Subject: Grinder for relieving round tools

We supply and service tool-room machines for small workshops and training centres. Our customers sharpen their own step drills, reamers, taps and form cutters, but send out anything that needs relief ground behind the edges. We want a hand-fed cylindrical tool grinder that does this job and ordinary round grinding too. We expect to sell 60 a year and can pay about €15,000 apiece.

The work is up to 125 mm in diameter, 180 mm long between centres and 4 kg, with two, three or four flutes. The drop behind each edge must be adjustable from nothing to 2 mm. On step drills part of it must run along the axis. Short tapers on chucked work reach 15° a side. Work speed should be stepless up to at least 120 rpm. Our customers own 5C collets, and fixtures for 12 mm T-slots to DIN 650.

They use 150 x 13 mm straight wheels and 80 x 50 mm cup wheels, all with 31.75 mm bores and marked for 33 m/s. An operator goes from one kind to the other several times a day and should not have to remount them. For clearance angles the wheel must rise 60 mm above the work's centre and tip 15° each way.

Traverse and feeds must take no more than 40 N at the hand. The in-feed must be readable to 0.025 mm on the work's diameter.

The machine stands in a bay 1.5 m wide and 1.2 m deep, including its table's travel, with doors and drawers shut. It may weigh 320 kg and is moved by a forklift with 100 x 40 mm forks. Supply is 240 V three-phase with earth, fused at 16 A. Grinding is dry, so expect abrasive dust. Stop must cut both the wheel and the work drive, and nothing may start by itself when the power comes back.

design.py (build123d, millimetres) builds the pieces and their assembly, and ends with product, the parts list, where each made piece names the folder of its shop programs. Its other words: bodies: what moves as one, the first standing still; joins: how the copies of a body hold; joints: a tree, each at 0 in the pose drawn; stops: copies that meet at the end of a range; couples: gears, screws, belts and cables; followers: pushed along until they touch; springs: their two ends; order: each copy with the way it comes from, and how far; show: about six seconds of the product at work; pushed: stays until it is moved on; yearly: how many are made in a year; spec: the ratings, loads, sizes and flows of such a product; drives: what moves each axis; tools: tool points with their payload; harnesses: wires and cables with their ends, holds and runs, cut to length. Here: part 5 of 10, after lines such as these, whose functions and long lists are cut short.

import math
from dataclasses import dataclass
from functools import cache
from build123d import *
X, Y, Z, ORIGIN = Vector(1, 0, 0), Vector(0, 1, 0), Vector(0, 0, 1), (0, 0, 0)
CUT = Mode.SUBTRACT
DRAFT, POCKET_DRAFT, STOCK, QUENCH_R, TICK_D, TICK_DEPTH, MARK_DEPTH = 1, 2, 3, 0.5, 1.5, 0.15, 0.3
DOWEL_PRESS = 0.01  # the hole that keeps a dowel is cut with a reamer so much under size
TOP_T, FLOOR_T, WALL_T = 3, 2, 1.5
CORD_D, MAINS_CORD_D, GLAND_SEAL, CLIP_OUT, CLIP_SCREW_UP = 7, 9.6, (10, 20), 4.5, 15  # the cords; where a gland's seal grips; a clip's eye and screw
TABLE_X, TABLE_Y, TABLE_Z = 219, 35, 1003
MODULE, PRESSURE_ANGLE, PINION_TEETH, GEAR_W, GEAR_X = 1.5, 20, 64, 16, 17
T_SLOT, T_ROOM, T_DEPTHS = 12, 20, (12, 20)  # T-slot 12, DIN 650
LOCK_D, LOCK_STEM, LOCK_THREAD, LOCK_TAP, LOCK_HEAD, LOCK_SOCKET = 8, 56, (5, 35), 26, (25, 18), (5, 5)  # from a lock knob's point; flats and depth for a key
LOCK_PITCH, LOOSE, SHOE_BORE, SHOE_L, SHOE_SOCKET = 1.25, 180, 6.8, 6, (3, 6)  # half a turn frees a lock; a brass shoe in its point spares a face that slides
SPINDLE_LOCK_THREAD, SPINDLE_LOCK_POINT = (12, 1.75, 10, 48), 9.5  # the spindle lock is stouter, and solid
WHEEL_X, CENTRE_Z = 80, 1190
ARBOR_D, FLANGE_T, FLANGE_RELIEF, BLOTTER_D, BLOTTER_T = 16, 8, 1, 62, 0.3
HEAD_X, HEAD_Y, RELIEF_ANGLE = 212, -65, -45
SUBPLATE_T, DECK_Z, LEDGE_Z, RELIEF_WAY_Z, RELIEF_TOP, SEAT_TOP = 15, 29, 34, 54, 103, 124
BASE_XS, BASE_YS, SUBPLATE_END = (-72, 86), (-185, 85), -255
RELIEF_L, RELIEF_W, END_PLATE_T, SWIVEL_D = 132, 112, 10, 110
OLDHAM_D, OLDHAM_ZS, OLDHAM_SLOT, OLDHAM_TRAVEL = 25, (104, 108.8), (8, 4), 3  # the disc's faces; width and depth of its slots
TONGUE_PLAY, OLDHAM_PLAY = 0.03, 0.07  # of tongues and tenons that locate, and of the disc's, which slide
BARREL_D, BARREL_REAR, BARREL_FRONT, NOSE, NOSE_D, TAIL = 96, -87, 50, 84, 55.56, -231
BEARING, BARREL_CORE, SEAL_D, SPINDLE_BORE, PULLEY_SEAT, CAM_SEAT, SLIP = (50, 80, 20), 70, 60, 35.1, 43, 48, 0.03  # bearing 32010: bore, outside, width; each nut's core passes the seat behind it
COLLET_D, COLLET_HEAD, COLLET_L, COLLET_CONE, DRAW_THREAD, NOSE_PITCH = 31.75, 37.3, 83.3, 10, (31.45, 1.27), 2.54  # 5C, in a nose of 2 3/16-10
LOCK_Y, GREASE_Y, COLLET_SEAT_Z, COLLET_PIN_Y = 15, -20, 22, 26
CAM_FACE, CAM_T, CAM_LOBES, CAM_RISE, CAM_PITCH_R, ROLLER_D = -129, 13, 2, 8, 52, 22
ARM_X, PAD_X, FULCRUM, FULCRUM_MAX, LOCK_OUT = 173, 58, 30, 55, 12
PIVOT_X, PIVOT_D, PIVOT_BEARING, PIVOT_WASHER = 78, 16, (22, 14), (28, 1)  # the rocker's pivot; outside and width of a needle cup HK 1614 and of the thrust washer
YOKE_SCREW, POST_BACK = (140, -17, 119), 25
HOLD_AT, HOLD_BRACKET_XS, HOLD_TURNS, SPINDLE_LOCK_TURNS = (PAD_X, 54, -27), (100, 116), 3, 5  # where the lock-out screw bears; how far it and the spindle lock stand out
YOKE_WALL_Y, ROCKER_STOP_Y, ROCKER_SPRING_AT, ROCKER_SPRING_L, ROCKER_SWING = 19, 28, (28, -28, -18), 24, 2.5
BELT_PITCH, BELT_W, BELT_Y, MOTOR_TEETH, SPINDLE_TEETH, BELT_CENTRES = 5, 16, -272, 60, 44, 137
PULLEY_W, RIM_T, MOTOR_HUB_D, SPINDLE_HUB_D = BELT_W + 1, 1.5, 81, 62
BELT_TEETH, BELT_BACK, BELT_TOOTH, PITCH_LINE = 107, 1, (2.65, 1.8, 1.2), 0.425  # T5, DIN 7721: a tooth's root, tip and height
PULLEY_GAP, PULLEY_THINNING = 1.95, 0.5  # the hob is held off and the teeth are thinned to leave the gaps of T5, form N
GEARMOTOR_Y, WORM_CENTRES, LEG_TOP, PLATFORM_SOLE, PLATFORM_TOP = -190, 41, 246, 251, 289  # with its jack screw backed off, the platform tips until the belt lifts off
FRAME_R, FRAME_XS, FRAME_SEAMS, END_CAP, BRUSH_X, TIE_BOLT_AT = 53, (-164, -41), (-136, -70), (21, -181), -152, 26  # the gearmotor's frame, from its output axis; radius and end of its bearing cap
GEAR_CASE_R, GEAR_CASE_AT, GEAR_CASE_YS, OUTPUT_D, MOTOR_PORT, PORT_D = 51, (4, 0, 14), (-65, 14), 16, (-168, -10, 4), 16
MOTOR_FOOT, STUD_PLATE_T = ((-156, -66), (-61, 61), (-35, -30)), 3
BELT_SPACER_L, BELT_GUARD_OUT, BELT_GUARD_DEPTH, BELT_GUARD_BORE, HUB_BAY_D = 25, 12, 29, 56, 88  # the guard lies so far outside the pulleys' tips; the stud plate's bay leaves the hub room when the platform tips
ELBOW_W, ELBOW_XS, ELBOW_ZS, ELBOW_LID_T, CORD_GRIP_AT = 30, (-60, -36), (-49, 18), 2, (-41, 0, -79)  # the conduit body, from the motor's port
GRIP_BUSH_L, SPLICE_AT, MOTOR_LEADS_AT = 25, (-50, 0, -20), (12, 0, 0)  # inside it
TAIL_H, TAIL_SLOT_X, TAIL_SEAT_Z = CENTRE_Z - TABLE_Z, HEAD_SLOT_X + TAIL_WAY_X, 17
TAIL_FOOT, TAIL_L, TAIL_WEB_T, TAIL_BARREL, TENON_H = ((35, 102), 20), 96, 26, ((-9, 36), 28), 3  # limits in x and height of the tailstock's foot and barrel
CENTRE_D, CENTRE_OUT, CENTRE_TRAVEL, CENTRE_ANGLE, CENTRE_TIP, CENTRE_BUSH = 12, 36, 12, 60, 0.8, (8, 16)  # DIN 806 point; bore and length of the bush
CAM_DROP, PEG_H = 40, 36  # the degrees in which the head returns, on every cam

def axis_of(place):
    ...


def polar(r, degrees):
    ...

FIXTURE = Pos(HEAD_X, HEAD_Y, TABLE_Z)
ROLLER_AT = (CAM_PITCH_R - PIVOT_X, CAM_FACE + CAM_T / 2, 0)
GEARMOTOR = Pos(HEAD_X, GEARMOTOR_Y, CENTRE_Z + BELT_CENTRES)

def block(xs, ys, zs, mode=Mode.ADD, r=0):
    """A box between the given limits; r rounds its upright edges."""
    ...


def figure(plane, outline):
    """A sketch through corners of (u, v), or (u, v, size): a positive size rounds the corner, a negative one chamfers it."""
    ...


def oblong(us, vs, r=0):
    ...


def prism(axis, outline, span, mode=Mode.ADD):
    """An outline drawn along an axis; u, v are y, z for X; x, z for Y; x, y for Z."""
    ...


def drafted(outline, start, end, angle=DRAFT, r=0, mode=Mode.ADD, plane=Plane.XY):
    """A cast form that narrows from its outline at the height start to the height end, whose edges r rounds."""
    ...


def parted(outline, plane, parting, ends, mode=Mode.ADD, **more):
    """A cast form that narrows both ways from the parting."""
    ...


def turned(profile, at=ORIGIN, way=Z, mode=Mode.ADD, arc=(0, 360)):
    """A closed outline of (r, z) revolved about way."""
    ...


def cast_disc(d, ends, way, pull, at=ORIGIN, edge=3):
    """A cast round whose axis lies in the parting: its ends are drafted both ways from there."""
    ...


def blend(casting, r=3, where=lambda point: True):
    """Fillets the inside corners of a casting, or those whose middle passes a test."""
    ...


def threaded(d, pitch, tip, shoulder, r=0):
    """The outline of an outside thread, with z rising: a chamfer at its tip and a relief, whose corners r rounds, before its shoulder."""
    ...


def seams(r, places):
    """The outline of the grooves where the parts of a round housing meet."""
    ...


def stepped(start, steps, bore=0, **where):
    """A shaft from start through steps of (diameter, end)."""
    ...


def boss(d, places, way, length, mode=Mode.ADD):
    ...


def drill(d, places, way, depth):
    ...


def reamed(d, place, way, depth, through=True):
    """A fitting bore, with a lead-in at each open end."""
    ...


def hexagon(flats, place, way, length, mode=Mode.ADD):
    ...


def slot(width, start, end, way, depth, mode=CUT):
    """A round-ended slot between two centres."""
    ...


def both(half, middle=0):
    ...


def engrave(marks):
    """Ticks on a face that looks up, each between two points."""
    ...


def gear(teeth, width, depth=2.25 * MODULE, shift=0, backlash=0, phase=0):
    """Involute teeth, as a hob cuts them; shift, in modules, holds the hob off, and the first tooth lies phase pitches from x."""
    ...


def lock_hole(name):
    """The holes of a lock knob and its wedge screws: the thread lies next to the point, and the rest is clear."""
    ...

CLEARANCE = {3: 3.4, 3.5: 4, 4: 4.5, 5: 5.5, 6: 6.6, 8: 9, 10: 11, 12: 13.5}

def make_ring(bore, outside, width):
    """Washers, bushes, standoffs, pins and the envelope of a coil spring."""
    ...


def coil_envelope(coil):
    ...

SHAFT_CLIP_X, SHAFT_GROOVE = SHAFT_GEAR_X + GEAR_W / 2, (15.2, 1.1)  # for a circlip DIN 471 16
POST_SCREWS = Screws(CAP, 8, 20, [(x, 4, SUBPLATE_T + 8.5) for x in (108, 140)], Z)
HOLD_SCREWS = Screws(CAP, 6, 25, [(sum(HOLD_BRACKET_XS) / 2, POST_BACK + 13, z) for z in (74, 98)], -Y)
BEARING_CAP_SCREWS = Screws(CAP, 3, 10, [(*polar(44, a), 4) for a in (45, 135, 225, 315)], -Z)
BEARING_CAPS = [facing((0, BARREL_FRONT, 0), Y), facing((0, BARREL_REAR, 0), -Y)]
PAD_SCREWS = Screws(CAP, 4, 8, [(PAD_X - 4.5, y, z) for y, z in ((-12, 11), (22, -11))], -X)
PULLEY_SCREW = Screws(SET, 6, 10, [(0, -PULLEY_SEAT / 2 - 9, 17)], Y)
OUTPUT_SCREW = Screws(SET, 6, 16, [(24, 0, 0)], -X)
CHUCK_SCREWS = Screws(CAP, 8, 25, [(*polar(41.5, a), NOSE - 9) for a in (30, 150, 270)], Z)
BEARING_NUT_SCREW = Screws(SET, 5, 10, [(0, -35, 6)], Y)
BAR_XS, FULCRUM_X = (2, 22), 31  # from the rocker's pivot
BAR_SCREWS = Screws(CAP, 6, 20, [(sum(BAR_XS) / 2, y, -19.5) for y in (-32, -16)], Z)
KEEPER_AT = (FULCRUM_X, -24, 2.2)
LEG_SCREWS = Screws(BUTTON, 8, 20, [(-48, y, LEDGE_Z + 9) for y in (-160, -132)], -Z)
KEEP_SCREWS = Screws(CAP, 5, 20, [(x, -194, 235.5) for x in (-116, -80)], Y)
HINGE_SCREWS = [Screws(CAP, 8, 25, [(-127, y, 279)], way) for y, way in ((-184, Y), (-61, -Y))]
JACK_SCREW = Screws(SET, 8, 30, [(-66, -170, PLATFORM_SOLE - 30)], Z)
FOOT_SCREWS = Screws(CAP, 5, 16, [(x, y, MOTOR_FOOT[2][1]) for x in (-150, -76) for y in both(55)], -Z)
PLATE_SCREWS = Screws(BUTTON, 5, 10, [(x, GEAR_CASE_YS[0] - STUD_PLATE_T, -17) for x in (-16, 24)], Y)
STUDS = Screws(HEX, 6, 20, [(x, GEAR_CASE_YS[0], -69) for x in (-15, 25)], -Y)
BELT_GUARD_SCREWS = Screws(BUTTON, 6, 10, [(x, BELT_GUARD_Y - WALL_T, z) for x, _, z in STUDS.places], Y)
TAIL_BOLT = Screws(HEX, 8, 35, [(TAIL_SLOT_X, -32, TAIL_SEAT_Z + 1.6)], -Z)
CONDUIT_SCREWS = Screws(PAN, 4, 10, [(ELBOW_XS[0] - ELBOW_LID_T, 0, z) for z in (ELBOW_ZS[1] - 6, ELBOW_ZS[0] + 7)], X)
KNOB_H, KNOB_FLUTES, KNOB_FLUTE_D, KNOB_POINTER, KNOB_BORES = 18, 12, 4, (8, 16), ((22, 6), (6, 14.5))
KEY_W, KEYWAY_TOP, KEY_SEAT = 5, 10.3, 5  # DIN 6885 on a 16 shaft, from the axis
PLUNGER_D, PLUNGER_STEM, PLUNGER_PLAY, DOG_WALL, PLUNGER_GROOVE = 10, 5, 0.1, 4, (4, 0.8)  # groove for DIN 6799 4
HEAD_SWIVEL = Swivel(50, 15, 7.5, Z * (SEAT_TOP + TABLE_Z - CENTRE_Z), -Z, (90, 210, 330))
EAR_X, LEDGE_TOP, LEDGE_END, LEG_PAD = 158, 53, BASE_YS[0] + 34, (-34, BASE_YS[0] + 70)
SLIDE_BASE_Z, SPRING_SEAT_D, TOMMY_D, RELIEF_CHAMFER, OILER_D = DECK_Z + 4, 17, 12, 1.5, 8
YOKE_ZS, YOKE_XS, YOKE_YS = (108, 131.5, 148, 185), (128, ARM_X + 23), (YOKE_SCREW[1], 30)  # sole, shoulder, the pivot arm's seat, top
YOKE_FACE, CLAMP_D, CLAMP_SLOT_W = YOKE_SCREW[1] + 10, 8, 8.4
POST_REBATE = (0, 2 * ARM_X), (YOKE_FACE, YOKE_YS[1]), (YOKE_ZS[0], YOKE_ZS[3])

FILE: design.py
CLAMP_SLOT = [Vector(YOKE_SCREW) + X * x for x in both((LOCK_OUT + CLAMP_D - CLAMP_SLOT_W) / 2, LOCK_OUT / 2)]
YOKE_SEAT = (0, 2 * ARM_X), (-ARM_X, YOKE_WALL_Y), YOKE_ZS[2:]  # the end of the wall behind it stops the rocker
YOKE_SHOULDERS = [((0, 2 * ARM_X), (-ARM_X, YOKE_FACE), YOKE_ZS[:2]), ((ARM_X + 9, 2 * ARM_X), both(ARM_X), YOKE_ZS[:2])]
ARM_SCREW_D, ARM_THREAD, ARM_SCREW_TOP, ARM_SOCKET, SPRING_POCKET_D = 16, (12, 1.75, -55, -38), 9, (8, 6), 8.5


def make_post():
    top = YOKE_ZS[1] - 0.5
    with BuildPart() as post:
        prism("Y", [(94, DECK_Z), (156, DECK_Z), (150, 100, 6.5), (179, 102, 3), (178, top, 2), (106, top, 2), (95, 120, 2), (94, 100)], (YOKE_YS[0], POST_BACK))
        block(*POST_REBATE, CUT)
        slot(CLAMP_SLOT_W, *CLAMP_SLOT, Y, YOKE_FACE - YOKE_YS[0])
        POST_SCREWS.tap()
        HOLD_SCREWS.tap()
    return post.part


def make_yoke():
    """Slid back on the post, it takes the rocker clear of cam and head."""
    with BuildPart() as yoke:
        block(YOKE_XS, YOKE_YS, (YOKE_ZS[0], YOKE_ZS[3]))
        for cut in (YOKE_SEAT, *YOKE_SHOULDERS):
            block(*cut, CUT)
        drill(CLAMP_D, [YOKE_SCREW], Y, 30)
        drill(ARM_THREAD[0], [(ARM_X, 0, YOKE_ZS[2])], -Z, 19)
    return yoke.part


CLAMP_THREAD, BALL_LEVER_Z, BALL_LEVER_THREAD = (-26, -7), 12, (3, 12.5)


def make_clamp_hub():
    with BuildPart() as hub:
        turned([(0, CLAMP_THREAD[0]), *threaded(CLAMP_D, 1.25, *CLAMP_THREAD), (CLAMP_D / 2, CLAMP_THREAD[1]), (CLAMP_D / 2, 0), (11, 0), (12.5, 3), (12.5, 24, 7), (0, 24)])
        drill(CLAMP_D, [(0, -1, BALL_LEVER_Z)], -Y, 12)
    return hub.part


def make_ball_lever():
    tip, shoulder = BALL_LEVER_THREAD
    with BuildPart() as lever:
        turned([(0, tip), *threaded(CLAMP_D, 1.25, tip, shoulder), (6, shoulder), (6, shoulder + 12), (4, 60.8, 3), (8, 66.5, 7.9), (8, 77, 7.9), (0, 77)])
    return lever.part


BAR_END, ARM_ZS, ARM_W, ARM_SOLE, ARM_HEEL = FULCRUM_MAX + 16, (-16, -1), 34, YOKE_ZS[2] + TABLE_Z - CENTRE_Z, YOKE_XS[0] - ARM_X
PIVOT_AT, ROCKER_ZS, ROCKER_YS = X * (PIVOT_X - ARM_X), (-26, -16, 10), (-40, -8)  # in the arm; the rocker's sole, deck and top, and the ends of its block
PIVOT_ZS = (ROCKER_ZS[0] - PIVOT_WASHER[1] - 2 * PIVOT_BEARING[1], ROCKER_ZS[0] - PIVOT_WASHER[1])  # of the arm's eye
PIVOT_GROOVE_ZS = (PIVOT_ZS[0] - 0.1 - SHAFT_GROOVE[1], PIVOT_ZS[0] - 0.1)
ARM_STEPS = ((-ARM_X, ARM_HEEL), both(ARM_X), (PIVOT_ZS[1], 0)), ((ARM_HEEL, ARM_X), both(ARM_X), (PIVOT_ZS[0], ARM_SOLE))
BAR_SEAT = (-ARM_X, BAR_XS[1]), both(ARM_X), both(10)
ROCKER_DECK = both(ARM_X), (ROCKER_YS[1], ARM_X), ROCKER_ZS[1:]  # the fulcrum passes over it
STROKE_SCALE = [[(BAR_XS[1] - x, y + 9, 10) for x in (0, 4 if y % 10 else 7)] for y in range(0, FULCRUM_MAX - 4, 5)]  # read at the fulcrum's edge
STROKE_D, STROKE_HOLE, STROKE_THREAD, STROKE_KNOB_YS, STROKE_KNOB_BORE, KEEPER_D = 6, 6.1, (FULCRUM_MAX + 10, -10), (-54, -40.1), 5, 4

ROLLER_W, ROLLER_STUD, ROLLER_RIB, ROLLER_WASHER = 12, (10, 1, 23, 12), (17.5, 0.6), (10, 20, 2.5)  # track roller KR 22: its stud's diameter, pitch, length and thread; its ribs
ROLLER_SHOULDER, HOOK_T = -ROLLER_W / 2 - ROLLER_RIB[1], 12
ROLLER_SEAT, ROLLER_TIP = Vector(ROLLER_AT) + Y * (ROLLER_SHOULDER - ROLLER_WASHER[2]), ROLLER_SHOULDER - ROLLER_STUD[2]
NOSE_ROLLER, NOSE_RACE, NOSE_PIN = (16, 11), (12.5, 12), (5, 28)  # track roller NATR 5: diameter and width of its outer ring and over its ribs; its pin
NOSE_AT = X * (PAD_X + NOSE_ROLLER[0] / 2 - PIVOT_X)
FULCRUM_STOP_AT = (sum(BAR_XS) / 2, FULCRUM_MAX + 10.04, 2)


def make_pivot_arm():
    """It is screwed down on the yoke with its heel against the yoke's end, and carries the rocker's pivot close to cam and pad."""
    half, nose = ARM_W / 2, PIVOT_AT.X - PIVOT_D
    inner = [(nose, half, 15), (nose, -half, 15), (ARM_HEEL - 7, -half, 6.5), (ARM_HEEL - 7, -36), (ARM_HEEL + 10, -36, 3), (ARM_HEEL + 20, -half, 10)]
    with BuildPart() as arm:
        prism("Z", [(22, -half, 3), (22, half, 3), *inner], ARM_ZS)
        prism("Z", [(half, -half, 16), (half, half, 16), *inner], (PIVOT_ZS[0], ARM_ZS[0]))
        for step in ARM_STEPS:
            block(*step, CUT)
        drill(ARM_SCREW_D + 0.5, [ORIGIN], -Z, -ARM_SOLE)
        reamed(PIVOT_BEARING[0], PIVOT_AT + Z * PIVOT_ZS[0], Z, 2 * PIVOT_BEARING[1])
        drill(SPRING_POCKET_D, [PIVOT_AT + ROCKER_SPRING_AT], X, ROCKER_SPRING_L)
    return arm.part


def make_rocker():
    """A seesaw: the cam works on the long arm of its bar, and the fulcrum on the short arm pushes the head."""
    (sole, _, top), swing = ROCKER_ZS, math.radians(ROCKER_SWING)
    toe = (YOKE_XS[0] - PIVOT_X - ROCKER_STOP_Y * math.sin(swing)) / math.cos(swing)
    with BuildPart() as rocker:
        prism("Z", [(46, ROCKER_YS[0], 2), (46, 10, 10), (toe, YOKE_WALL_Y), (toe, ROCKER_STOP_Y), (38, ROCKER_STOP_Y, 2), (26, 15, 10), (-15, 15, 14), (-15, -10, 14), (BAR_XS[0], ROCKER_YS[0], 2)], (sole, top))
        for cut in (BAR_SEAT, ROCKER_DECK):
            block(*cut, CUT)
        drill(PIVOT_D - SLIP, [ORIGIN], -Z, -sole)
        drill(STROKE_HOLE, [(FULCRUM_X, 0, 0)], -Y, ARM_X)
        drill(SPRING_POCKET_D, [ROCKER_SPRING_AT], X, ROCKER_SPRING_L)
        drill(KEEPER_D, [(*KEEPER_AT[:2], 0)], Z, top)
        BAR_SCREWS.clear(sink=7)
    return rocker.part


def make_pivot_pin():
    """It is pressed into the rocker; the needles run on its hardened shank."""
    r, root, (near, far), top = PIVOT_D / 2, SHAFT_GROOVE[0] / 2, PIVOT_GROOVE_ZS, ROCKER_ZS[1]
    with BuildPart() as pin:
        turned([(0, near - 2), (r, near - 2, -0.5), (r, near), (root, near), (root, far), (r, far), (r, top, -0.5), (0, top)])
    return pin.part


def make_rocker_bar():
    x, y, _ = ROLLER_SEAT
    with BuildPart() as bar:
        prism("Z", [(BAR_XS[1], BAR_END), (BAR_XS[0], BAR_END), (BAR_XS[0], y, 5.5), (x - 9, y), (x - 9, y - HOOK_T, 2), (BAR_XS[1], y - HOOK_T, 8)], both(10))
        drill(ROLLER_STUD[0], [ROLLER_SEAT], -Y, HOOK_T)
        drill(KEEPER_D, [FULCRUM_STOP_AT], Z, 8)
        BAR_SCREWS.tap()
        engrave(STROKE_SCALE)
    return bar.part


def make_arm_screw():
    (flats, depth), r, top = ARM_SOCKET, ARM_SCREW_D / 2, ARM_SCREW_TOP
    with BuildPart() as screw:
        turned([(0, ARM_THREAD[2]), *threaded(*ARM_THREAD), (r, ARM_THREAD[3], -0.5), (r, ARM_ZS[1]), (13, ARM_ZS[1], -0.5), (13, top, -1), (0, top)])
        hexagon(flats, Z * top, -Z, depth, CUT)
        drill(flats, [Z * top], -Z, depth + 1.5)
    return screw.part


def make_track_roller(d, width, bore):
    """The crowned outer ring of a sealed needle track roller."""
    left, right = both(width / 2)
    with BuildPart() as roller:
        with BuildSketch(Plane.XZ):
            with BuildLine():
                rim = RadiusArc((d / 2 - 0.03, left), (d / 2 - 0.03, right), -500)
                Polyline(rim @ 1, (bore / 2 + 0.02, right), (bore / 2 + 0.02, left), rim @ 0)
            make_face()
        revolve(axis=Axis.Z)
    return roller.part


def make_roller_stud():
    with BuildPart() as stud:
        stepped(ROLLER_TIP, [(ROLLER_STUD[0], ROLLER_SHOULDER), (ROLLER_RIB[0], -ROLLER_SHOULDER)])
        hexagon(5, Z * ROLLER_TIP, Z, 4, CUT)
    return stud.part


FULCRUM_WINDOW, CORNER_RELIEF_D = oblong(both(10.03, sum(BAR_XS) / 2), both(10.03)), 2
FORK_GAP = NOSE_RACE[1] + 0.2  # leaves the track roller its end play
FULCRUM_FORK = (-ARM_X, NOSE_AT.X + NOSE_ROLLER[0] / 2 + 1), both(ARM_X), both(FORK_GAP / 2)


def make_fulcrum():
    """The roller in its fork bears on the head's thrust pad."""
    nose, back = NOSE_AT.X - 6, FULCRUM_X + 8
    with BuildPart() as fulcrum:
        prism("Z", [(back, -8), (back, 8), (nose, 8, 6), (nose, -8, 6)], both(15))
        block(*FULCRUM_FORK, CUT)
        drill(NOSE_PIN[0] - DOWEL_PRESS, [NOSE_AT - Z * 15], Z, 30)
        prism("Y", FULCRUM_WINDOW, both(8), CUT)
        drill(CORNER_RELIEF_D, [(x, -8, z) for x, z, _ in FULCRUM_WINDOW], Y, 16)
        drill(STROKE_D, [(FULCRUM_X, -8, 0)], Y, 16)
    return fulcrum.part


KEEPER_GROOVE = both(KEEPER_D / 2 + 0.1, KEEPER_AT[1]), 4  # its sides and root


def make_fulcrum_screw():
    r, ((near, far), root), seat, (end, shoulder) = STROKE_D / 2, KEEPER_GROOVE, (STROKE_KNOB_BORE + SLIP) / 2, STROKE_KNOB_YS
    with BuildPart() as screw:
        turned([(0, end), (seat, end, -0.5), (seat, shoulder), (r, shoulder), (r, near), (root / 2, near), (root / 2, far), (r, far), (r, STROKE_THREAD[1]),
                *threaded(STROKE_D, 1, *STROKE_THREAD), (r - 0.7, BAR_END), (0, BAR_END)])
    return screw.part


def thumb_flutes(d, end, way):
    drill(KNOB_FLUTE_D, [end + Vector(polar(d / 2 + 1.2, 45 * k + 22.5)) for k in range(8)], way, 9)


def make_stroke_knob():
    with BuildPart() as knob:
        turned(oblong((STROKE_KNOB_BORE / 2, 8), STROKE_KNOB_YS, -0.5))
        thumb_flutes(16, Z * STROKE_KNOB_YS[0], Z)
    return knob.part


PAD_T = 8


def make_thrust_pad():
    """The fulcrum bears along its middle, and the lock-out screw on its ear."""
    (near, far), low = both(8, HOLD_AT[1]), HOLD_AT[2] - 8
    with BuildPart() as pad:
        prism("X", [(-20, -17, 2), (near, -17, 6.5), (near, low, 2), (far, low, 2), (far, 17, 2), (-20, 17, 2)], (PAD_X - PAD_T, PAD_X))
        PAD_SCREWS.clear(sink=5, corner=QUENCH_R)
    return pad.part


HOLD_AXIS = [Vector(x, HOLD_AT[1], CENTRE_Z - TABLE_Z + HOLD_AT[2]) for x in HOLD_BRACKET_XS]
HOLD_THREAD, THUMB_HEAD = (LOCK_THREAD[0], HOLD_BRACKET_XS[1] - PAD_X), (20, 12)  # from the screw's point


def make_lock_out_bracket():
    (_, y, z), foot = HOLD_AXIS[0], HOLD_SCREWS.places[0][1]
    with BuildPart() as bracket:
        prism("X", [(POST_BACK, 66), (foot, 66, 2), (foot, 108, 10), (y + 10, z - 10, 10), (y + 10, z + 9, 4), (y - 10, z + 9, 4), (POST_BACK, 125, 10)], HOLD_BRACKET_XS)
        drill(LOCK_D, HOLD_AXIS[:1], X, LOCK_STEM)
        HOLD_SCREWS.clear()
    return bracket.part


def make_lock_out_screw():
    """Run in to its shoulder, it holds the head on its centre line against the return spring, for round grinding."""
    (tip, shoulder), (d, high) = HOLD_THREAD, THUMB_HEAD
    with BuildPart() as screw:
        turned([(0, 0), (2.75, 0, -0.3), (2.75, tip - 0.35), *threaded(LOCK_D, LOCK_PITCH, tip, shoulder)[1:], (d / 2, shoulder, -0.5), (d / 2, shoulder + high, -0.5), (0, shoulder + high)])
        thumb_flutes(d, Z * (shoulder + high), -Z)
    return screw.part


# ---------------------------------------------------------------- workhead: spindle
SOLE_Z, SOLE_T, LOCK_BOSS_Z, GREASE_AT = HEAD_SWIVEL.at.Z, 11, 60, (0, GREASE_Y, BARREL_D / 2 - 2.5)
GREASE_SPOT, SPINDLE_FELT = 14, (SEAL_D, 70, 3)
HEAD_SLOT = [(*polar(r, RELIEF_ANGLE), SOLE_Z - HEAD_SWIVEL.length + OLDHAM_SLOT[1]) for r in both(OLDHAM_D / 2 + OLDHAM_TRAVEL)]  # for the Oldham disc


def housing_casting():
    """It is parted upright through the spindle's axis, and its barrel is cored."""
    with BuildPart() as casting:
        cast_disc(BARREL_D, (BARREL_REAR - 2.5, BARREL_FRONT + 2.5), Y, X)
        cast_disc(SWIVEL_D + 2 * STOCK, (SOLE_Z - 2.5, SOLE_Z + SOLE_T), Z, X)
        cast_disc(HEAD_SWIVEL.d + 2 * STOCK, (SOLE_Z - HEAD_SWIVEL.length - 2.5, SOLE_Z), Z, X)
        turned([(0, SOLE_Z), (52, SOLE_Z + SOLE_T - 1), (40, SOLE_Z + SOLE_T + 1, 6), (40, -10), (0, -10)])
        cast_disc(24, (30, LOCK_BOSS_Z), Z, X, (0, LOCK_Y, 0), edge=4)
        drafted(oblong((-21, BARREL_FRONT - 1), both(18), 4), 30, PAD_X - PAD_T + STOCK, plane=Plane.YZ)
        drill(BARREL_CORE, [(0, -ARM_X, 0)], Y, 2 * ARM_X)
        blend(casting)
    return casting.part


def make_housing():
    _, seat, width = BEARING
    with BuildPart() as housing:
        add(housing_casting())
        turned([(0, SOLE_Z), (SWIVEL_D / 2, SOLE_Z), (SWIVEL_D / 2, SOLE_Z + SOLE_T + 2), (SWIVEL_D, SOLE_Z + SOLE_T + 2), (SWIVEL_D, 2 * SOLE_Z), (0, 2 * SOLE_Z)], mode=CUT)
        HEAD_SWIVEL.spigot()
        drill(TICK_D, [(*polar((SWIVEL_D + TICK_D) / 2 - MARK_DEPTH, RELIEF_ANGLE), SOLE_Z)], Z, 5.5)  # index line
        slot(OLDHAM_SLOT[0], *HEAD_SLOT, -Z, OLDHAM_SLOT[1])
        block((PAD_X - PAD_T, ARM_X), both(ARM_X), both(30), CUT)
        for cap in BEARING_CAPS:
            drill(BARREL_D + 2, [cap.position], axis_of(cap), 2 * STOCK)
            reamed(seat, cap.position, -axis_of(cap), width, through=False)  # H7, for a 32010
            BEARING_CAP_SCREWS.moved(cap).tap()
        drill(SPINDLE_LOCK_THREAD[0], [Y * LOCK_Y], Z, BARREL_D)
        drill(GREASE_SPOT, [GREASE_AT], Z, STOCK)
        drill(OILER_D, [GREASE_AT], -Z, width)
        PAD_SCREWS.tap()
    return housing.part


def make_bearing_cup():
    with BuildPart() as cup:
        turned([(33, 0), (40, 0, -1), (40, 15.5), (37.5, 15.5)])
    return cup.part


def make_bearing_cone():
    """The inner ring with its caged rollers."""
    with BuildPart() as cone:
        turned([(25, 0), (29, 0), (29, 2.1), (28.2, 2.3), (31.4, 16.3), (33, 15.9), (33, 20), (25, 20, -1)])
        turned([(31, 0.6), (31.8, 0.4), (35.9, 16.6), (35.1, 16.8)])
        with PolarLocations(32.46, 24):
            with Locations(Pos(0, 0, 8.5) * Rot(0, 14.5, 0)):
                Cone(2.68, 3.06, 13)
    return cone.part


CONE_SPACER_D = 56


def make_cone_spacer():
    """It is ground to the length that preloads both bearings when their nut is tight; the spindle lock passes through its side."""
    bore, _, width = BEARING
    with BuildPart() as spacer:
        turned(oblong((bore / 2 + 0.05, CONE_SPACER_D / 2), (BARREL_REAR + width, BARREL_FRONT - width), -0.5))
        drill(CLEARANCE[LOCK_SEAT_D], [LOCK_SEAT], -Y, width)
    return spacer.part


CAP_T, CAP_SINK_D = 8, 6


def make_bearing_cap():
    bore, felt, width = SPINDLE_FELT
    with BuildPart() as cap:
        turned([(38, 0), (BARREL_D / 2, 0), (BARREL_D / 2, CAP_T, -0.3), (bore / 2 + 0.25, CAP_T), (bore / 2 + 0.25, 2 + width), (felt / 2, 2 + width), (felt / 2, 2), (38, 2)])
        BEARING_CAP_SCREWS.clear()
        drill(CAP_SINK_D, BEARING_CAP_SCREWS.places, Z, CAP_T)
    return cap.part


def make_spindle_felt():
    return make_ring(*SPINDLE_FELT)


def make_seal_sleeve():
    with BuildPart() as sleeve:
        turned(oblong((BEARING[0] / 2 + 0.05, SEAL_D / 2), (0, 13), -0.5))
    return sleeve.part


# Diameter, pitch, tip and shoulder of the spindle's threads
CAM_THREAD, BEARING_THREAD, NOSE_THREAD = (45, 1.5, CAM_FACE - 13, CAM_FACE + 2), (BEARING[0], 1.5, CAM_FACE + CAM_T + 1, BARREL_REAR - 7), (NOSE_D, NOSE_PITCH, NOSE, 66)
SEAT_D, COLLET_BORE, CAM_KEY_Z, CAM_KEY, COLLET_PIN_D = BEARING[0] + 0.01, COLLET_D + 0.01, CAM_FACE + 7.5, (4, 10, 21.5), 3  # k5; the key's width, length and floor
CAM_KEY_ENDS, CAM_KEYWAY = [(CAM_KEY[2], 0, z) for z in both((CAM_KEY[1] - CAM_KEY[0]) / 2, CAM_KEY_Z)], oblong((CAM_KEY[2], 26), both(CAM_KEY[0] / 2), QUENCH_R)
PULLEY_FLAT = both(8), both(1, -PULLEY_SEAT / 2), both(5, BELT_Y - HEAD_Y + PULLEY_SCREW.places[0][2])
LOCK_SEAT, LOCK_SEAT_D, COLLET_PIN_AT = (0, -20, LOCK_Y), 10, (0, -14.7, COLLET_PIN_Y)
CONE_L = (COLLET_HEAD - COLLET_BORE) / 2 / math.tan(math.radians(COLLET_CONE))


def make_spindle():
    tail, cam, seat, width = (PULLEY_SEAT - SLIP) / 2, (CAM_SEAT - SLIP) / 2, SEAT_D / 2, BEARING[2]
    rear, front = BARREL_REAR + width + 1, BARREL_FRONT - width - 1  # the waist between the bearings
    with BuildPart() as spindle:
        turned([(SPINDLE_BORE / 2, TAIL, -0.5), (tail, TAIL, -1), (tail, CAM_THREAD[2] + 0.5), *threaded(*CAM_THREAD, QUENCH_R)[1:], (cam, CAM_THREAD[3], -0.5), (cam, BEARING_THREAD[2]),
                (BEARING[0] / 2, BEARING_THREAD[2], -0.3), *threaded(*BEARING_THREAD, QUENCH_R)[2:], (seat, BEARING_THREAD[3], -0.5), (seat, rear), (seat - 0.25, rear + 1), (seat - 0.25, front - 1), (seat, front),
                (seat, BARREL_FRONT - 2), (seat - 0.3, BARREL_FRONT - 1), (seat - 0.3, BARREL_FRONT, 0.6), (SEAL_D / 2, BARREL_FRONT, -0.5), (SEAL_D / 2, 60, 0.6), (34, 60, -0.5), (34, NOSE_THREAD[3], -0.5),
                *threaded(*NOSE_THREAD, QUENCH_R), (COLLET_HEAD / 2, NOSE), (COLLET_BORE / 2, NOSE - CONE_L), (COLLET_BORE / 2, COLLET_SEAT_Z), (SPINDLE_BORE / 2, COLLET_SEAT_Z - 1)])  # 5C spindle
        slot(CAM_KEY[0], *CAM_KEY_ENDS, X, CAM_KEY[0])
        block(*PULLEY_FLAT, CUT)
        drill(LOCK_SEAT_D, [LOCK_SEAT], -Y, width)
        drill(COLLET_PIN_D, [COLLET_PIN_AT], -Y, width)
    return spindle.part


RING_NUT_T, SPANNER_HOLE, CAM_COLLAR = 12, 5, (62, 4)


def ring_nut(thread, outside, *screws):
    with BuildPart() as nut:
        turned([(thread / 2, 0), (outside / 2, 0, -1), (outside / 2, RING_NUT_T, -1), (thread / 2, RING_NUT_T)])
        for way in (X, -X):  # for a pin spanner
            drill(SPANNER_HOLE, [way * (outside / 2) + Z * (RING_NUT_T / 2)], -way, 4)
        for screw in screws:
            screw.tap()
    return nut.part


def make_bearing_nut():
    """It clamps sleeve, cones and spacer against the spindle's shoulder, and a set screw keeps it. Its collar is the cam's seat."""
    d, length = CAM_COLLAR
    with BuildPart() as nut:
        add(ring_nut(BEARING_THREAD[0], 70, BEARING_NUT_SCREW))
        turned([(BEARING_THREAD[0] / 2, -length), (d / 2, -length, -0.5), (d / 2, 0), (BEARING_THREAD[0] / 2, 0)])
    return nut.part


def make_cam_nut():
    return ring_nut(CAM_THREAD[0], 62)


def cam_pitch(degrees, lobes):
    """Distance of the roller's centre: an even rise across the tool's land, then the drop at its flute. 0 is halfway up."""
    rise, ease = 1 - CAM_DROP * lobes / 360, 0.12
    t = (rise / 2 - degrees * lobes / 360) % 1
    if t > rise:
        lift = (1 + math.cos(math.pi * (t - rise) / (1 - rise))) / 2
    else:
        near = min(t / rise, 1 - t / rise)
        part = (near ** 2 / (2 * ease) if near < ease else near - ease / 2) / (1 - ease)
        lift = part if t < rise / 2 else 1 - part
    return CAM_PITCH_R + CAM_RISE * (lift - 0.5)


def cam_outline(lobes):
    points = []
    for a in range(0, 360, 8 // lobes):
        before, centre, after = (Vector(polar(cam_pitch(a + step, lobes), a + step)) for step in (-0.1, 0, 0.1))
        points.append(centre + Z.cross(after - before).normalized() * (ROLLER_D / 2))
    return points


def relief_cam(lobes):
    """One lobe for each flute of the tool. At full stroke, two lobes give 0.4 of drop in 20 degrees, and four give 1.1."""
    with BuildPart() as cam:
        with BuildSketch():
            with BuildLine():
                Spline(cam_outline(lobes), periodic=True)
            make_face()
            Circle(CAM_SEAT / 2, mode=CUT)
        extrude(amount=CAM_T, dir=Z)
        prism("Z", CAM_KEYWAY, (0, CAM_T), CUT)
    return cam.part


def make_cam():
    return relief_cam(CAM_LOBES)


def make_three_lobe_cam():
    return relief_cam(3)


def make_four_lobe_cam():
    return relief_cam(4)


def make_collet():  # 5C collet
    body, draw = COLLET_D / 2 - 0.01, DRAW_THREAD[0] / 2
    with BuildPart() as collet:
        turned([(13, -COLLET_L), (draw, -COLLET_L), (draw, -64), (body, -64), (body, (body - COLLET_HEAD / 2) / math.tan(math.radians(COLLET_CONE))), (COLLET_HEAD / 2, 0), (6, 0), (6, -25), (13, -32)])
        with PolarLocations(10, 3, 90):
            Box(20, 1, 100, mode=CUT)
        block(both(1.6), (-COLLET_D, -14.4), (-COLLET_L, -52), CUT)  # keyway
    return collet.part


DRAW_TUBE, WHEEL_BORE_D, DRAW_ZS = (35, 21), 28, (16, -4)  # outside and bore; the handwheel's seat; mouth and floor of the thread


def make_draw_tube():
    (r, bore), seat, draw = [d / 2 for d in DRAW_TUBE], (WHEEL_BORE_D + 2 * SLIP) / 2, DRAW_THREAD[0] / 2
    with BuildPart() as tube:
        turned([(bore, TAIL - 25, -0.5), (seat, TAIL - 25, -0.5), (seat, TAIL + 1), (r, TAIL + 1, -0.5), (r, DRAW_ZS[0], -0.5), (draw, DRAW_ZS[0]), (draw, DRAW_ZS[1]), (bore, DRAW_ZS[1])])  # 5C draw thread
    return tube.part


TOMMY_HOLE, WHEEL_DISH, RIM_HOLE_D, RIM_HOLE_WAY = 7, 21, 4, Vector(polar(1, -80))


def make_spindle_handwheel():
    """From the hub's face on the spindle's tail."""
    with BuildPart() as wheel:
        turned([(WHEEL_BORE_D / 2, 0, -0.5), (24, 0, -0.5), (24, 9, 2), (41.5, 9, 3), (41.5, 29, 3), (36, 29, 1.5), (34, WHEEL_DISH, 2), (WHEEL_BORE_D / 2, WHEEL_DISH, -0.5)])
        drill(TOMMY_HOLE, [(*polar(29.7, 30), 0)], Z, 29)
        drill(RIM_HOLE_D, [Z * (WHEEL_DISH + 3)], RIM_HOLE_WAY, 42)
    return wheel.part


def pulley_radius(teeth):
    return BELT_PITCH * teeth / math.tau - PITCH_LINE


def pulley_shift(teeth):
    return round((pulley_radius(teeth) - PULLEY_GAP) / MODULE - teeth / 2 + 1.25, 2)


def pulley_body(teeth, hub, bore, ends, phase=0):
    """The flanges are pressed on its hub, on both sides of the teeth."""
    gear(teeth, PULLEY_W, PULLEY_GAP, pulley_shift(teeth), PULLEY_THINNING, phase)
    turned([(0, ends[0]), *[(hub / 2 + 0.04, end, -0.5) for end in ends], (0, ends[1])])
    reamed(bore, Z * ends[0], Z, ends[1] - ends[0])


def make_spindle_pulley():
    with BuildPart() as pulley:
        pulley_body(SPINDLE_TEETH, SPINDLE_HUB_D, PULLEY_SEAT, (-11, 24))
        PULLEY_SCREW.moved(Pos(0, -2, 0)).tap()
    return pulley.part


def make_motor_pulley():
    with BuildPart() as pulley:
        pulley_body(MOTOR_TEETH, MOTOR_HUB_D, ARBOR_D, both(11), phase=0.5)
        block(both(KEY_W / 2), (-KEYWAY_TOP, 0), both(PULLEY_W), CUT)
        drill(OUTPUT_SCREW.d, [ORIGIN], X, MOTOR_HUB_D)
        drill(OUTPUT_SCREW.hole, OUTPUT_SCREW.places, X, MOTOR_HUB_D)
    return pulley.part


def make_spindle_flange():
    return make_ring(SPINDLE_HUB_D, round(2 * pulley_radius(SPINDLE_TEETH) + 5), RIM_T)


def make_motor_flange():
    return make_ring(MOTOR_HUB_D, round(2 * pulley_radius(MOTOR_TEETH) + 5), RIM_T)


def belt_loop(out):
    """The way round both pulleys, so far outside their tips."""
    small, large = pulley_radius(SPINDLE_TEETH) + out, pulley_radius(MOTOR_TEETH) + out
    lean = math.degrees(math.asin((large - small) / BELT_CENTRES))
    with BuildLine() as loop:
        lower, upper = CenterArc((0, 0), small, 180 + lean, 180 - 2 * lean), CenterArc((0, BELT_CENTRES), large, -lean, 180 + 2 * lean)
        Line(lower @ 1, upper @ 0)
        Line(upper @ 1, lower @ 0)
    return loop.wire()


def make_belt():
    (root, tip, height), (back, land, cord) = BELT_TOOTH, (belt_loop(out) for out in (BELT_BACK, 0.02, PITCH_LINE))
    lowest = cord.param_at_point((0, -pulley_radius(SPINDLE_TEETH) - PITCH_LINE))
    steps = [(lowest + (k + 0.5) / BELT_TEETH) % 1 for k in range(BELT_TEETH)]
    with BuildPart() as belt:
        with BuildSketch():
            make_face(back.edges())
            make_face(land.edges(), mode=CUT)
            with Locations(*[Plane(cord @ step, cord % step, Z) * Pos(0, PITCH_LINE) for step in steps]):
                Polygon((-root / 2, -PITCH_LINE), (root / 2, -PITCH_LINE), (root / 2, 0), (tip / 2, height), (-tip / 2, height), (-root / 2, 0), align=None)
        extrude(amount=BELT_W / 2, both=True)
    return belt.part


CHUCK_BACK, CHUCK_L, CHUCK_D, CHUCK_RECESS, CHUCK_BORE, WORK_D = NOSE + 1, 40, 100, 70, 24, 16
JAWS, JAW_W, JAW_STEPS = 6, 10, ((36, 5), (24, 10), (12, 15))  # reach and height of each step


def make_chuck_plate():  # for a plain chuck 100
    back, register = NOSE_THREAD[3] - CHUCK_BACK, CHUCK_RECESS / 2 - 0.01
    with BuildPart() as plate:
        turned([(NOSE_D / 2, back), (CHUCK_D / 2, back, -0.5), (CHUCK_D / 2, 0, -0.5), (register, 0), (register, 2.5, -0.5), (NOSE_D / 2, 2.5)])
        CHUCK_SCREWS.moved(Pos(0, 0, -CHUCK_BACK)).clear(sink=9)
    return plate.part


def make_chuck():
    r, bore, half = CHUCK_D / 2, CHUCK_BORE / 2, JAW_W / 2
    with BuildPart() as chuck:
        turned([(bore, 3), (CHUCK_RECESS / 2, 3), (CHUCK_RECESS / 2, 0, -0.5), (r, 0), (r, CHUCK_L, 2), (bore, CHUCK_L)])
        with Locations((0, 0, CHUCK_L)), PolarLocations(WORK_D / 2 + JAW_STEPS[0][0] + half, JAWS):  # the jaws' ways
            Box(JAW_W, JAW_W, 2 * JAW_W, mode=CUT)
        for reach, high in JAW_STEPS:
            with BuildSketch(Plane.XY.offset(CHUCK_L)):
                with PolarLocations(WORK_D / 2 - 0.03, JAWS):
                    Polygon((0, -1.5), (7, -half), (reach, -half), (reach, half), (7, half), (0, 1.5), align=None)
            extrude(amount=high)
        block(both(4), (-r, 10 - r), both(4, 22), CUT)  # square of the key
        CHUCK_SCREWS.moved(Pos(0, 0, -CHUCK_BACK)).tap()
    return chuck.part


def make_work():  # a two-flute step drill
    with BuildPart() as work:
        turned([(0, 0), (WORK_D / 2, 0), (WORK_D / 2, 75), (5, 78), (5, 92), (0, 95)])
        for side in (-1, 1):
            block((0, side * 10), (side * 1.5, side * 10), (48, 95), CUT)
    return work.part


# ---------------------------------------------------------------- workhead: drive
LEG_ROWS = [(43, -113, -70, -185, -128), (58, -113, -80, -184, -143), (82, -115, -85, -183, -152), (117, -122, -88, -183, -140),
            (147, -128, -88, -183, -104), (177, -131, -89, -183, -72), (200, -132, -90, -183, -62), (222, -133, -90, -183, -60)]  # z, x0, x1, y0, y1
LEG_PARTING, KEEP_FACE, TONGUE_XS, TONGUE_YS, PLATFORM_XS, PLATFORM_YS = -100, BASE_YS[0] + 1, (-134, -96), (-173, -72), (-160, -60), (-185, -60)
LEG_SOLE = (BASE_XS[0], 0), (2 * BASE_YS[0], 0), (-LEDGE_Z, LEDGE_Z)
LEG_TOE = (-58, 0), (2 * BASE_YS[0], 0), (LEG_SCREWS.places[0][2], 100)
KEEP_SEAT = (2 * LEG_PARTING, 0), (2 * KEEP_FACE, KEEP_FACE), (180, PLATFORM_TOP)
TONGUE_ENDS = [((2 * LEG_PARTING, 0), (y, y + side * 60), (LEG_TOP + 1, PLATFORM_TOP)) for y, side in zip(TONGUE_YS, (-1, 1))]


def motor_leg_casting():
    """It lies on its side in the mould. The platform pivots on its tongue"""
    near, lean = BASE_YS[0], math.tan(math.radians(3 * DRAFT))
    foot, (jack_x, jack_y, _) = (near - 1, LEG_PAD[1]), JACK_SCREW.places[0]
    with BuildPart() as casting:
        drafted(oblong(both(14, jack_y + 1), (218, LEG_TOP - 1), 3), LEG_PARTING, jack_x + 21, plane=Plane.YZ)
        prism("Z", oblong((2 * LEG_PARTING, jack_x + 20), both(14.5, jack_y + 1), 14), (0, LEG_TOP), Mode.INTERSECT)
        sections = []
        for z, x0, x1, y0, y1 in LEG_ROWS:
            back, front = lean * (LEG_PARTING - x0), lean * (x1 - LEG_PARTING)
            sections.append(figure(Plane.XY.offset(z), [(LEG_PARTING, y0), (x1, y0 + front, 7), (x1, y1 - front, 7), (LEG_PARTING, y1), (x0, y1 - back, 7), (x0, y0 + back, 7)]))
        loft(sections)
        for ys, zs, xs in (((near, LEG_PAD[1] - 1), (17, 40), (-113, BASE_XS[0] - 1)), (foot, (LEDGE_Z - STOCK, 46), (-115, LEG_PAD[0])), ((KEEP_FACE - 2.5, -59), (217, LEG_TOP), (TONGUE_XS[0] - 0.5, jack_x)),
                           ((TONGUE_YS[0] - STOCK, TONGUE_YS[1] + STOCK), (LEG_TOP - 8, PLATFORM_TOP - 2.5), TONGUE_XS)):
            parted(oblong(ys, zs, 4), Plane.YZ, LEG_PARTING, xs, r=2)
        blend(casting, 2)
    return casting.part


def make_motor_leg():
    with BuildPart() as leg:
        add(motor_leg_casting())
        for cut in (LEG_SOLE, LEG_TOE, KEEP_SEAT, *TONGUE_ENDS):
            block(*cut, CUT)
        for screws in (*HINGE_SCREWS, KEEP_SCREWS):
            screws.tap()
        JACK_SCREW.moved(Pos(0, 0, -5)).tap(5)
        LEG_SCREWS.clear()
    return leg.part


KEEP_HOLE = 7


def make_keep_plate():
    with BuildPart() as plate:
        block((-131, -70), (KEEP_FACE - 10, KEEP_FACE), (215.5, 245.5))
        KEEP_SCREWS.clear()
        drill(KEEP_HOLE, [(-98, KEEP_FACE, 227)], -Y, 10)
    return plate.part

PLATFORM_WELL = (TONGUE_XS[0] - 7, TONGUE_XS[1] + 10), TONGUE_YS, (PLATFORM_SOLE - 1, PLATFORM_TOP)
PLATFORM_WINDOW = (PLATFORM_XS[0] - 1, PLATFORM_WELL[0][0] + 2), (-168, -77), (263, 280)
WELL_R, WINDOW_R = 6.5, 3.5


def platform_casting():
    top, sole = PLATFORM_TOP + STOCK, PLATFORM_SOLE
    with BuildPart() as casting:
        drafted(oblong(*[(low - 1, high + 1) for low, high in (PLATFORM_XS, PLATFORM_YS)], 5), top, sole, r=2)
        drafted(oblong(*[(low + 2, high - 2) for low, high in PLATFORM_WELL[:2]], 7), sole, top, POCKET_DRAFT, mode=CUT)
    return casting.part


def make_platform():
    with BuildPart() as platform:
        add(platform_casting())
        block(both(2 * ARM_X), both(2 * ARM_X), (0, PLATFORM_TOP), Mode.INTERSECT)
        block(*PLATFORM_WELL, CUT, WELL_R)
        prism("X", oblong(*PLATFORM_WINDOW[1:], WINDOW_R), PLATFORM_WINDOW[0], CUT)
        for screws in HINGE_SCREWS:
            screws.clear(sink=STOCK)
        FOOT_SCREWS.moved(FIXTURE.inverse() * GEARMOTOR).tap()
    return platform.part


def make_gearmotor():
    """From the output axis: the motor lies along -x, over the worm wheel."""
    (rear, front), (cap_r, cap), (face, back) = FRAME_XS, END_CAP, GEAR_CASE_YS
    sole, brushes = MOTOR_FOOT[2][1], (BRUSH_X, 0, WORM_CENTRES)
    with BuildPart() as motor:
        turned([(0, cap), (cap_r, cap, 3), (cap_r, rear), (FRAME_R, rear, 10), *seams(FRAME_R, FRAME_SEAMS), (FRAME_R - 1, front - 15, 14), (40, front, 4), (28, front), (28, front + 16),
                (24, front + 16), (22, 20), (0, 20)], (0, 0, WORM_CENTRES), X)
        turned([(0, face), (GEAR_CASE_R, face, 8), (GEAR_CASE_R, face + 20, 4), (40, face + 27, 4), (38, back, 12), (0, back)], GEAR_CASE_AT, Y)
        block((front - 1, front + 11), (-48, 10), (sole - 2, 30), r=5)
        block(*MOTOR_FOOT, r=4)
        with BuildPart():  # the pedestal
            prism("Y", [(-144, sole), (-84, sole), (-88, 5), (-140, 5)], MOTOR_FOOT[1])
            prism("X", [(-47, sole), (47, sole), (8, 5), (-8, 5)], MOTOR_FOOT[0], Mode.INTERSECT)
        boss(PORT_D + 10, [MOTOR_PORT], X, 30)
        turned([(0, front + 10), (31, front + 10, 1), *seams(31, [front + 14]), (31, front + 18, 1), (0, front + 18)], (0, 0, WORM_CENTRES), X)  # the gear case's flange
        boss(7, [(front + 10, y, WORM_CENTRES + z) for y, z in (polar(27, a) for a in range(60, 360, 90))], -X, 7)  # and its screws
        for side in (-1, 1):  # slotted brush caps
            boss(17, [brushes], side * Y, FRAME_R + 3)
            boss(11, [brushes], side * Y, FRAME_R + 5)
            block(both(5.5, BRUSH_X), (side * (FRAME_R + 3.5), side * (FRAME_R + 5)), both(0.7, WORM_CENTRES), CUT)
        boss(8, [(rear, y, z) for y in both(TIE_BOLT_AT) for z in both(TIE_BOLT_AT, WORM_CENTRES)], -X, 3)  # tie bolts
        boss(5, [(cap, y, WORM_CENTRES + z) for y, z in (polar(cap_r - 7, a) for a in range(30, 360, 120))], -X, 2)
        drill(OUTPUT_D + 0.1, [(0, face, 0)], Y, 60)
        drill(PORT_D, [MOTOR_PORT], X, 12)
        FOOT_SCREWS.clear()
        PLATE_SCREWS.tap()
    return motor.part


def make_output_shaft():
    with BuildPart() as shaft:
        stepped(-11.5, [(OUTPUT_D, 76)])
        slot(5, (0, -5, -7), (0, -5, 8), -Y, 4)
        drill(3, [(0, 0, -11.5)], Z, 3)
    return shaft.part


def make_stud_plate():
    """Carries the belt guard, and closes the space between the belt's runs from behind."""
    with BuildPart() as plate:
        prism("Y", oblong(both(45), (-112, -10), 3), (GEAR_CASE_YS[0] - STUD_PLATE_T, GEAR_CASE_YS[0]))
        drill(HUB_BAY_D, [(0, GEAR_CASE_YS[0] - STUD_PLATE_T, -BELT_CENTRES)], Y, STUD_PLATE_T)
        PLATE_SCREWS.clear()
        STUDS.clear()
    return plate.part


def make_belt_guard():
    """It stands on the studs' spacers, and the spindle's tail passes through it with room for the relief stroke."""
    outline = belt_loop(BELT_GUARD_OUT)
    with BuildPart() as guard:
        with BuildSketch():
            make_face(outline.edges())
            Circle(BELT_GUARD_BORE / 2, mode=CUT)
        extrude(amount=WALL_T, dir=Z)
        BELT_GUARD_SCREWS.moved(BELT_GUARD.inverse() * GEARMOTOR).clear()
    return guard.part


def make_belt_guard_rim():
    """A bent strip, whose ends stand apart at the bottom to let dust out."""
    outer, inner = (belt_loop(BELT_GUARD_OUT - wall) for wall in (0, WALL_T))
    with BuildPart() as rim:
        with BuildSketch():
            make_face(outer.edges())
            make_face(inner.edges(), mode=CUT)
        extrude(amount=BELT_GUARD_DEPTH, dir=Z)
        block(both(3), (-BELT_CENTRES, 0), (0, BELT_GUARD_DEPTH), CUT)
    return rim.part


def make_conduit_body():
    """From the motor's port: nipple, elbow body and cord grip."""
    x, _, end = CORD_GRIP_AT
    nipple, nut = PORT_D / 2, -end - 13
    with BuildPart() as body:
        prism("X", oblong(both(ELBOW_W / 2), ELBOW_ZS, 12), ELBOW_XS)
        fillet(body.faces().sort_by(Axis.X)[-1].edges(), 4)
        turned([(0, -10), (nipple, -10), (nipple, 0), (nipple + 2, 0), (nipple + 2, 16), (nipple, 16), (nipple, 20), (11, 20), (11, 24), (14.5, 33), (14.5, -x), (0, -x)], way=-X)
        turned([(0, 12), (6, 12), (12.5, 32, 10), (12.5, nut - 8), (10, nut - 8), (10, nut - 6), (12, nut - 6), (12, nut), (0, nut)], (x, 0, 0), -Z)
        hexagon(24, (x, 0, -nut), -Z, -end - nut)
        drill(CORD_D, [CORD_GRIP_AT], Z, GRIP_BUSH_L)  # the grip's bush, drawn up on the cord
        drill(12, [(10, 0, 0)], -X, 55)
        drill(18, [(x, 0, 12 - nut)], Z, 22)
        block((ELBOW_XS[0], ELBOW_XS[1] - 3), both(ELBOW_W / 2 - 4), (ELBOW_ZS[0] + 13, ELBOW_ZS[1] - 12), CUT)
        CONDUIT_SCREWS.tap(1)
    return body.part


def make_conduit_cover():
    with BuildPart() as cover:
        prism("X", oblong(both(ELBOW_W / 2 + 1), (ELBOW_ZS[0] - 1, ELBOW_ZS[1] + 1), 13), (ELBOW_XS[0] - ELBOW_LID_T, ELBOW_XS[0]))
        CONDUIT_SCREWS.clear()
    return cover.part


# ---------------------------------------------------------------- equipment for work between centres
TENON_W, TAIL_SEAT = T_SLOT - TONGUE_PLAY, (both(TAIL_H), (-TAIL_L, -20), (TAIL_SEAT_Z, TAIL_H / 2))
TAIL_WEB = [(50, TAIL_FOOT[1] - 2), (96, TAIL_FOOT[1] - 2), (86, TAIL_H + 7, 50), (20, TAIL_H + 7), (20, TAIL_H - 20, 6), (50, TAIL_H - 50, 30)]  # a goose neck: wheel and apron pass under it
TAIL_SOLE = [((TAIL_SLOT_X + side * TENON_W / 2, side * TAIL_H), both(TAIL_L), (-TENON_H - STOCK, 0)) for side in (-1, 1)]
TAIL_ENDS = [(both(TAIL_L), (side * TAIL_L / 2, side * TAIL_L), both(TAIL_BARREL[1], TAIL_H)) for side in (-1, 1)]
CENTRE_COIL = {"wire": 1.1, "outer": 11.5, "active_coils": 12, "free_length": 59, "fitted_length": 36}  # 25 N, and 39 N drawn back
CENTRE_THREAD, PULL_KNOB = (6, 1, -9, 0), (16, 15, 11)  # ball knob: diameter, height, depth of its thread


def tailstock_casting():
    """It is parted across the middle of its web."""
    (foot, high), (barrel, thick) = TAIL_FOOT, TAIL_BARREL
    near, far = both(TENON_W / 2 + STOCK + 1, TAIL_SLOT_X)
    sole = [(foot[0], -STOCK, 2), (near, -STOCK, 2), (near + 2, -STOCK - TENON_H), (far - 2, -STOCK - TENON_H), (far, -STOCK, 2), (foot[1], -STOCK, 2)]
    with BuildPart() as casting:
        drafted([*sole, (foot[1], high, 3), (foot[0], high, 3)], 0, TAIL_L / 2, plane=Plane.XZ)
        drafted(TAIL_WEB, 0, TAIL_WEB_T / 2, POCKET_DRAFT, 5, plane=Plane.XZ)
        drafted([(barrel[0], TAIL_H - thick / 2, 11), (barrel[1], TAIL_H - thick / 2, 4), (barrel[1], TAIL_H + thick / 2, 4), (barrel[0], TAIL_H + thick / 2, 11)], 0, TAIL_L / 2 + STOCK, plane=Plane.XZ)
        blend(casting)
        mirror(about=Plane.XZ)
    return casting.part


def make_tailstock():
    """From the table's top, under the work's axis. At the table's far end it takes work 203 long."""
    with BuildPart() as body:
        add(tailstock_casting())
        for cut in (*TAIL_SOLE, *TAIL_ENDS, TAIL_SEAT, (both(TAIL_H), both(TAIL_L), (-TAIL_L, -TENON_H))):  # leaves a tenon for T-slot 12
            block(*cut, CUT)
        reamed(CENTRE_D, (0, TAIL_L / 2, TAIL_H), -Y, TAIL_L)
        lock_hole("centre lock")
        TAIL_BOLT.clear()
    return body.part


def centre_point(r, tip):
    """The outline of a centre's cone, from the radius r to its blunted tip."""
    return [(r, tip - (r - CENTRE_TIP / 2) / math.tan(math.radians(CENTRE_ANGLE / 2))), (CENTRE_TIP / 2, tip), (0, tip)]


CENTRE_STOP_Z, CENTRE_SEAT_Z = CENTRE_BUSH[1] + CENTRE_TRAVEL, CENTRE_BUSH[1] + CENTRE_COIL["fitted_length"]


def make_tail_centre():
    """From the barrel's rear face. Its spring holds it in the work, and gives way as the work grows warm."""
    r, stem, guide = (CENTRE_D - SLIP) / 2, (CENTRE_BUSH[0] - PLUNGER_PLAY) / 2, CENTRE_BUSH[0] / 2 + 0.5
    with BuildPart() as centre:
        turned([(0, CENTRE_THREAD[2]), *threaded(*CENTRE_THREAD), (stem, 0, -0.5), (stem, CENTRE_STOP_Z), (guide, CENTRE_STOP_Z), (guide, CENTRE_SEAT_Z, QUENCH_R), (r, CENTRE_SEAT_Z, -0.3),
                *centre_point(r, TAIL_L + CENTRE_OUT)])
    return centre.part


def make_centre_spring():
    return coil_envelope(CENTRE_COIL)


def make_pull_knob():
    d, high, deep = PULL_KNOB
    with BuildPart() as knob:
        with Locations((0, 0, d / 2 - high)):
            Sphere(d / 2)
        split(bisect_by=Plane.XY, keep=Keep.BOTTOM)
        drill(CENTRE_THREAD[0], [ORIGIN], -Z, deep)
    return knob.part
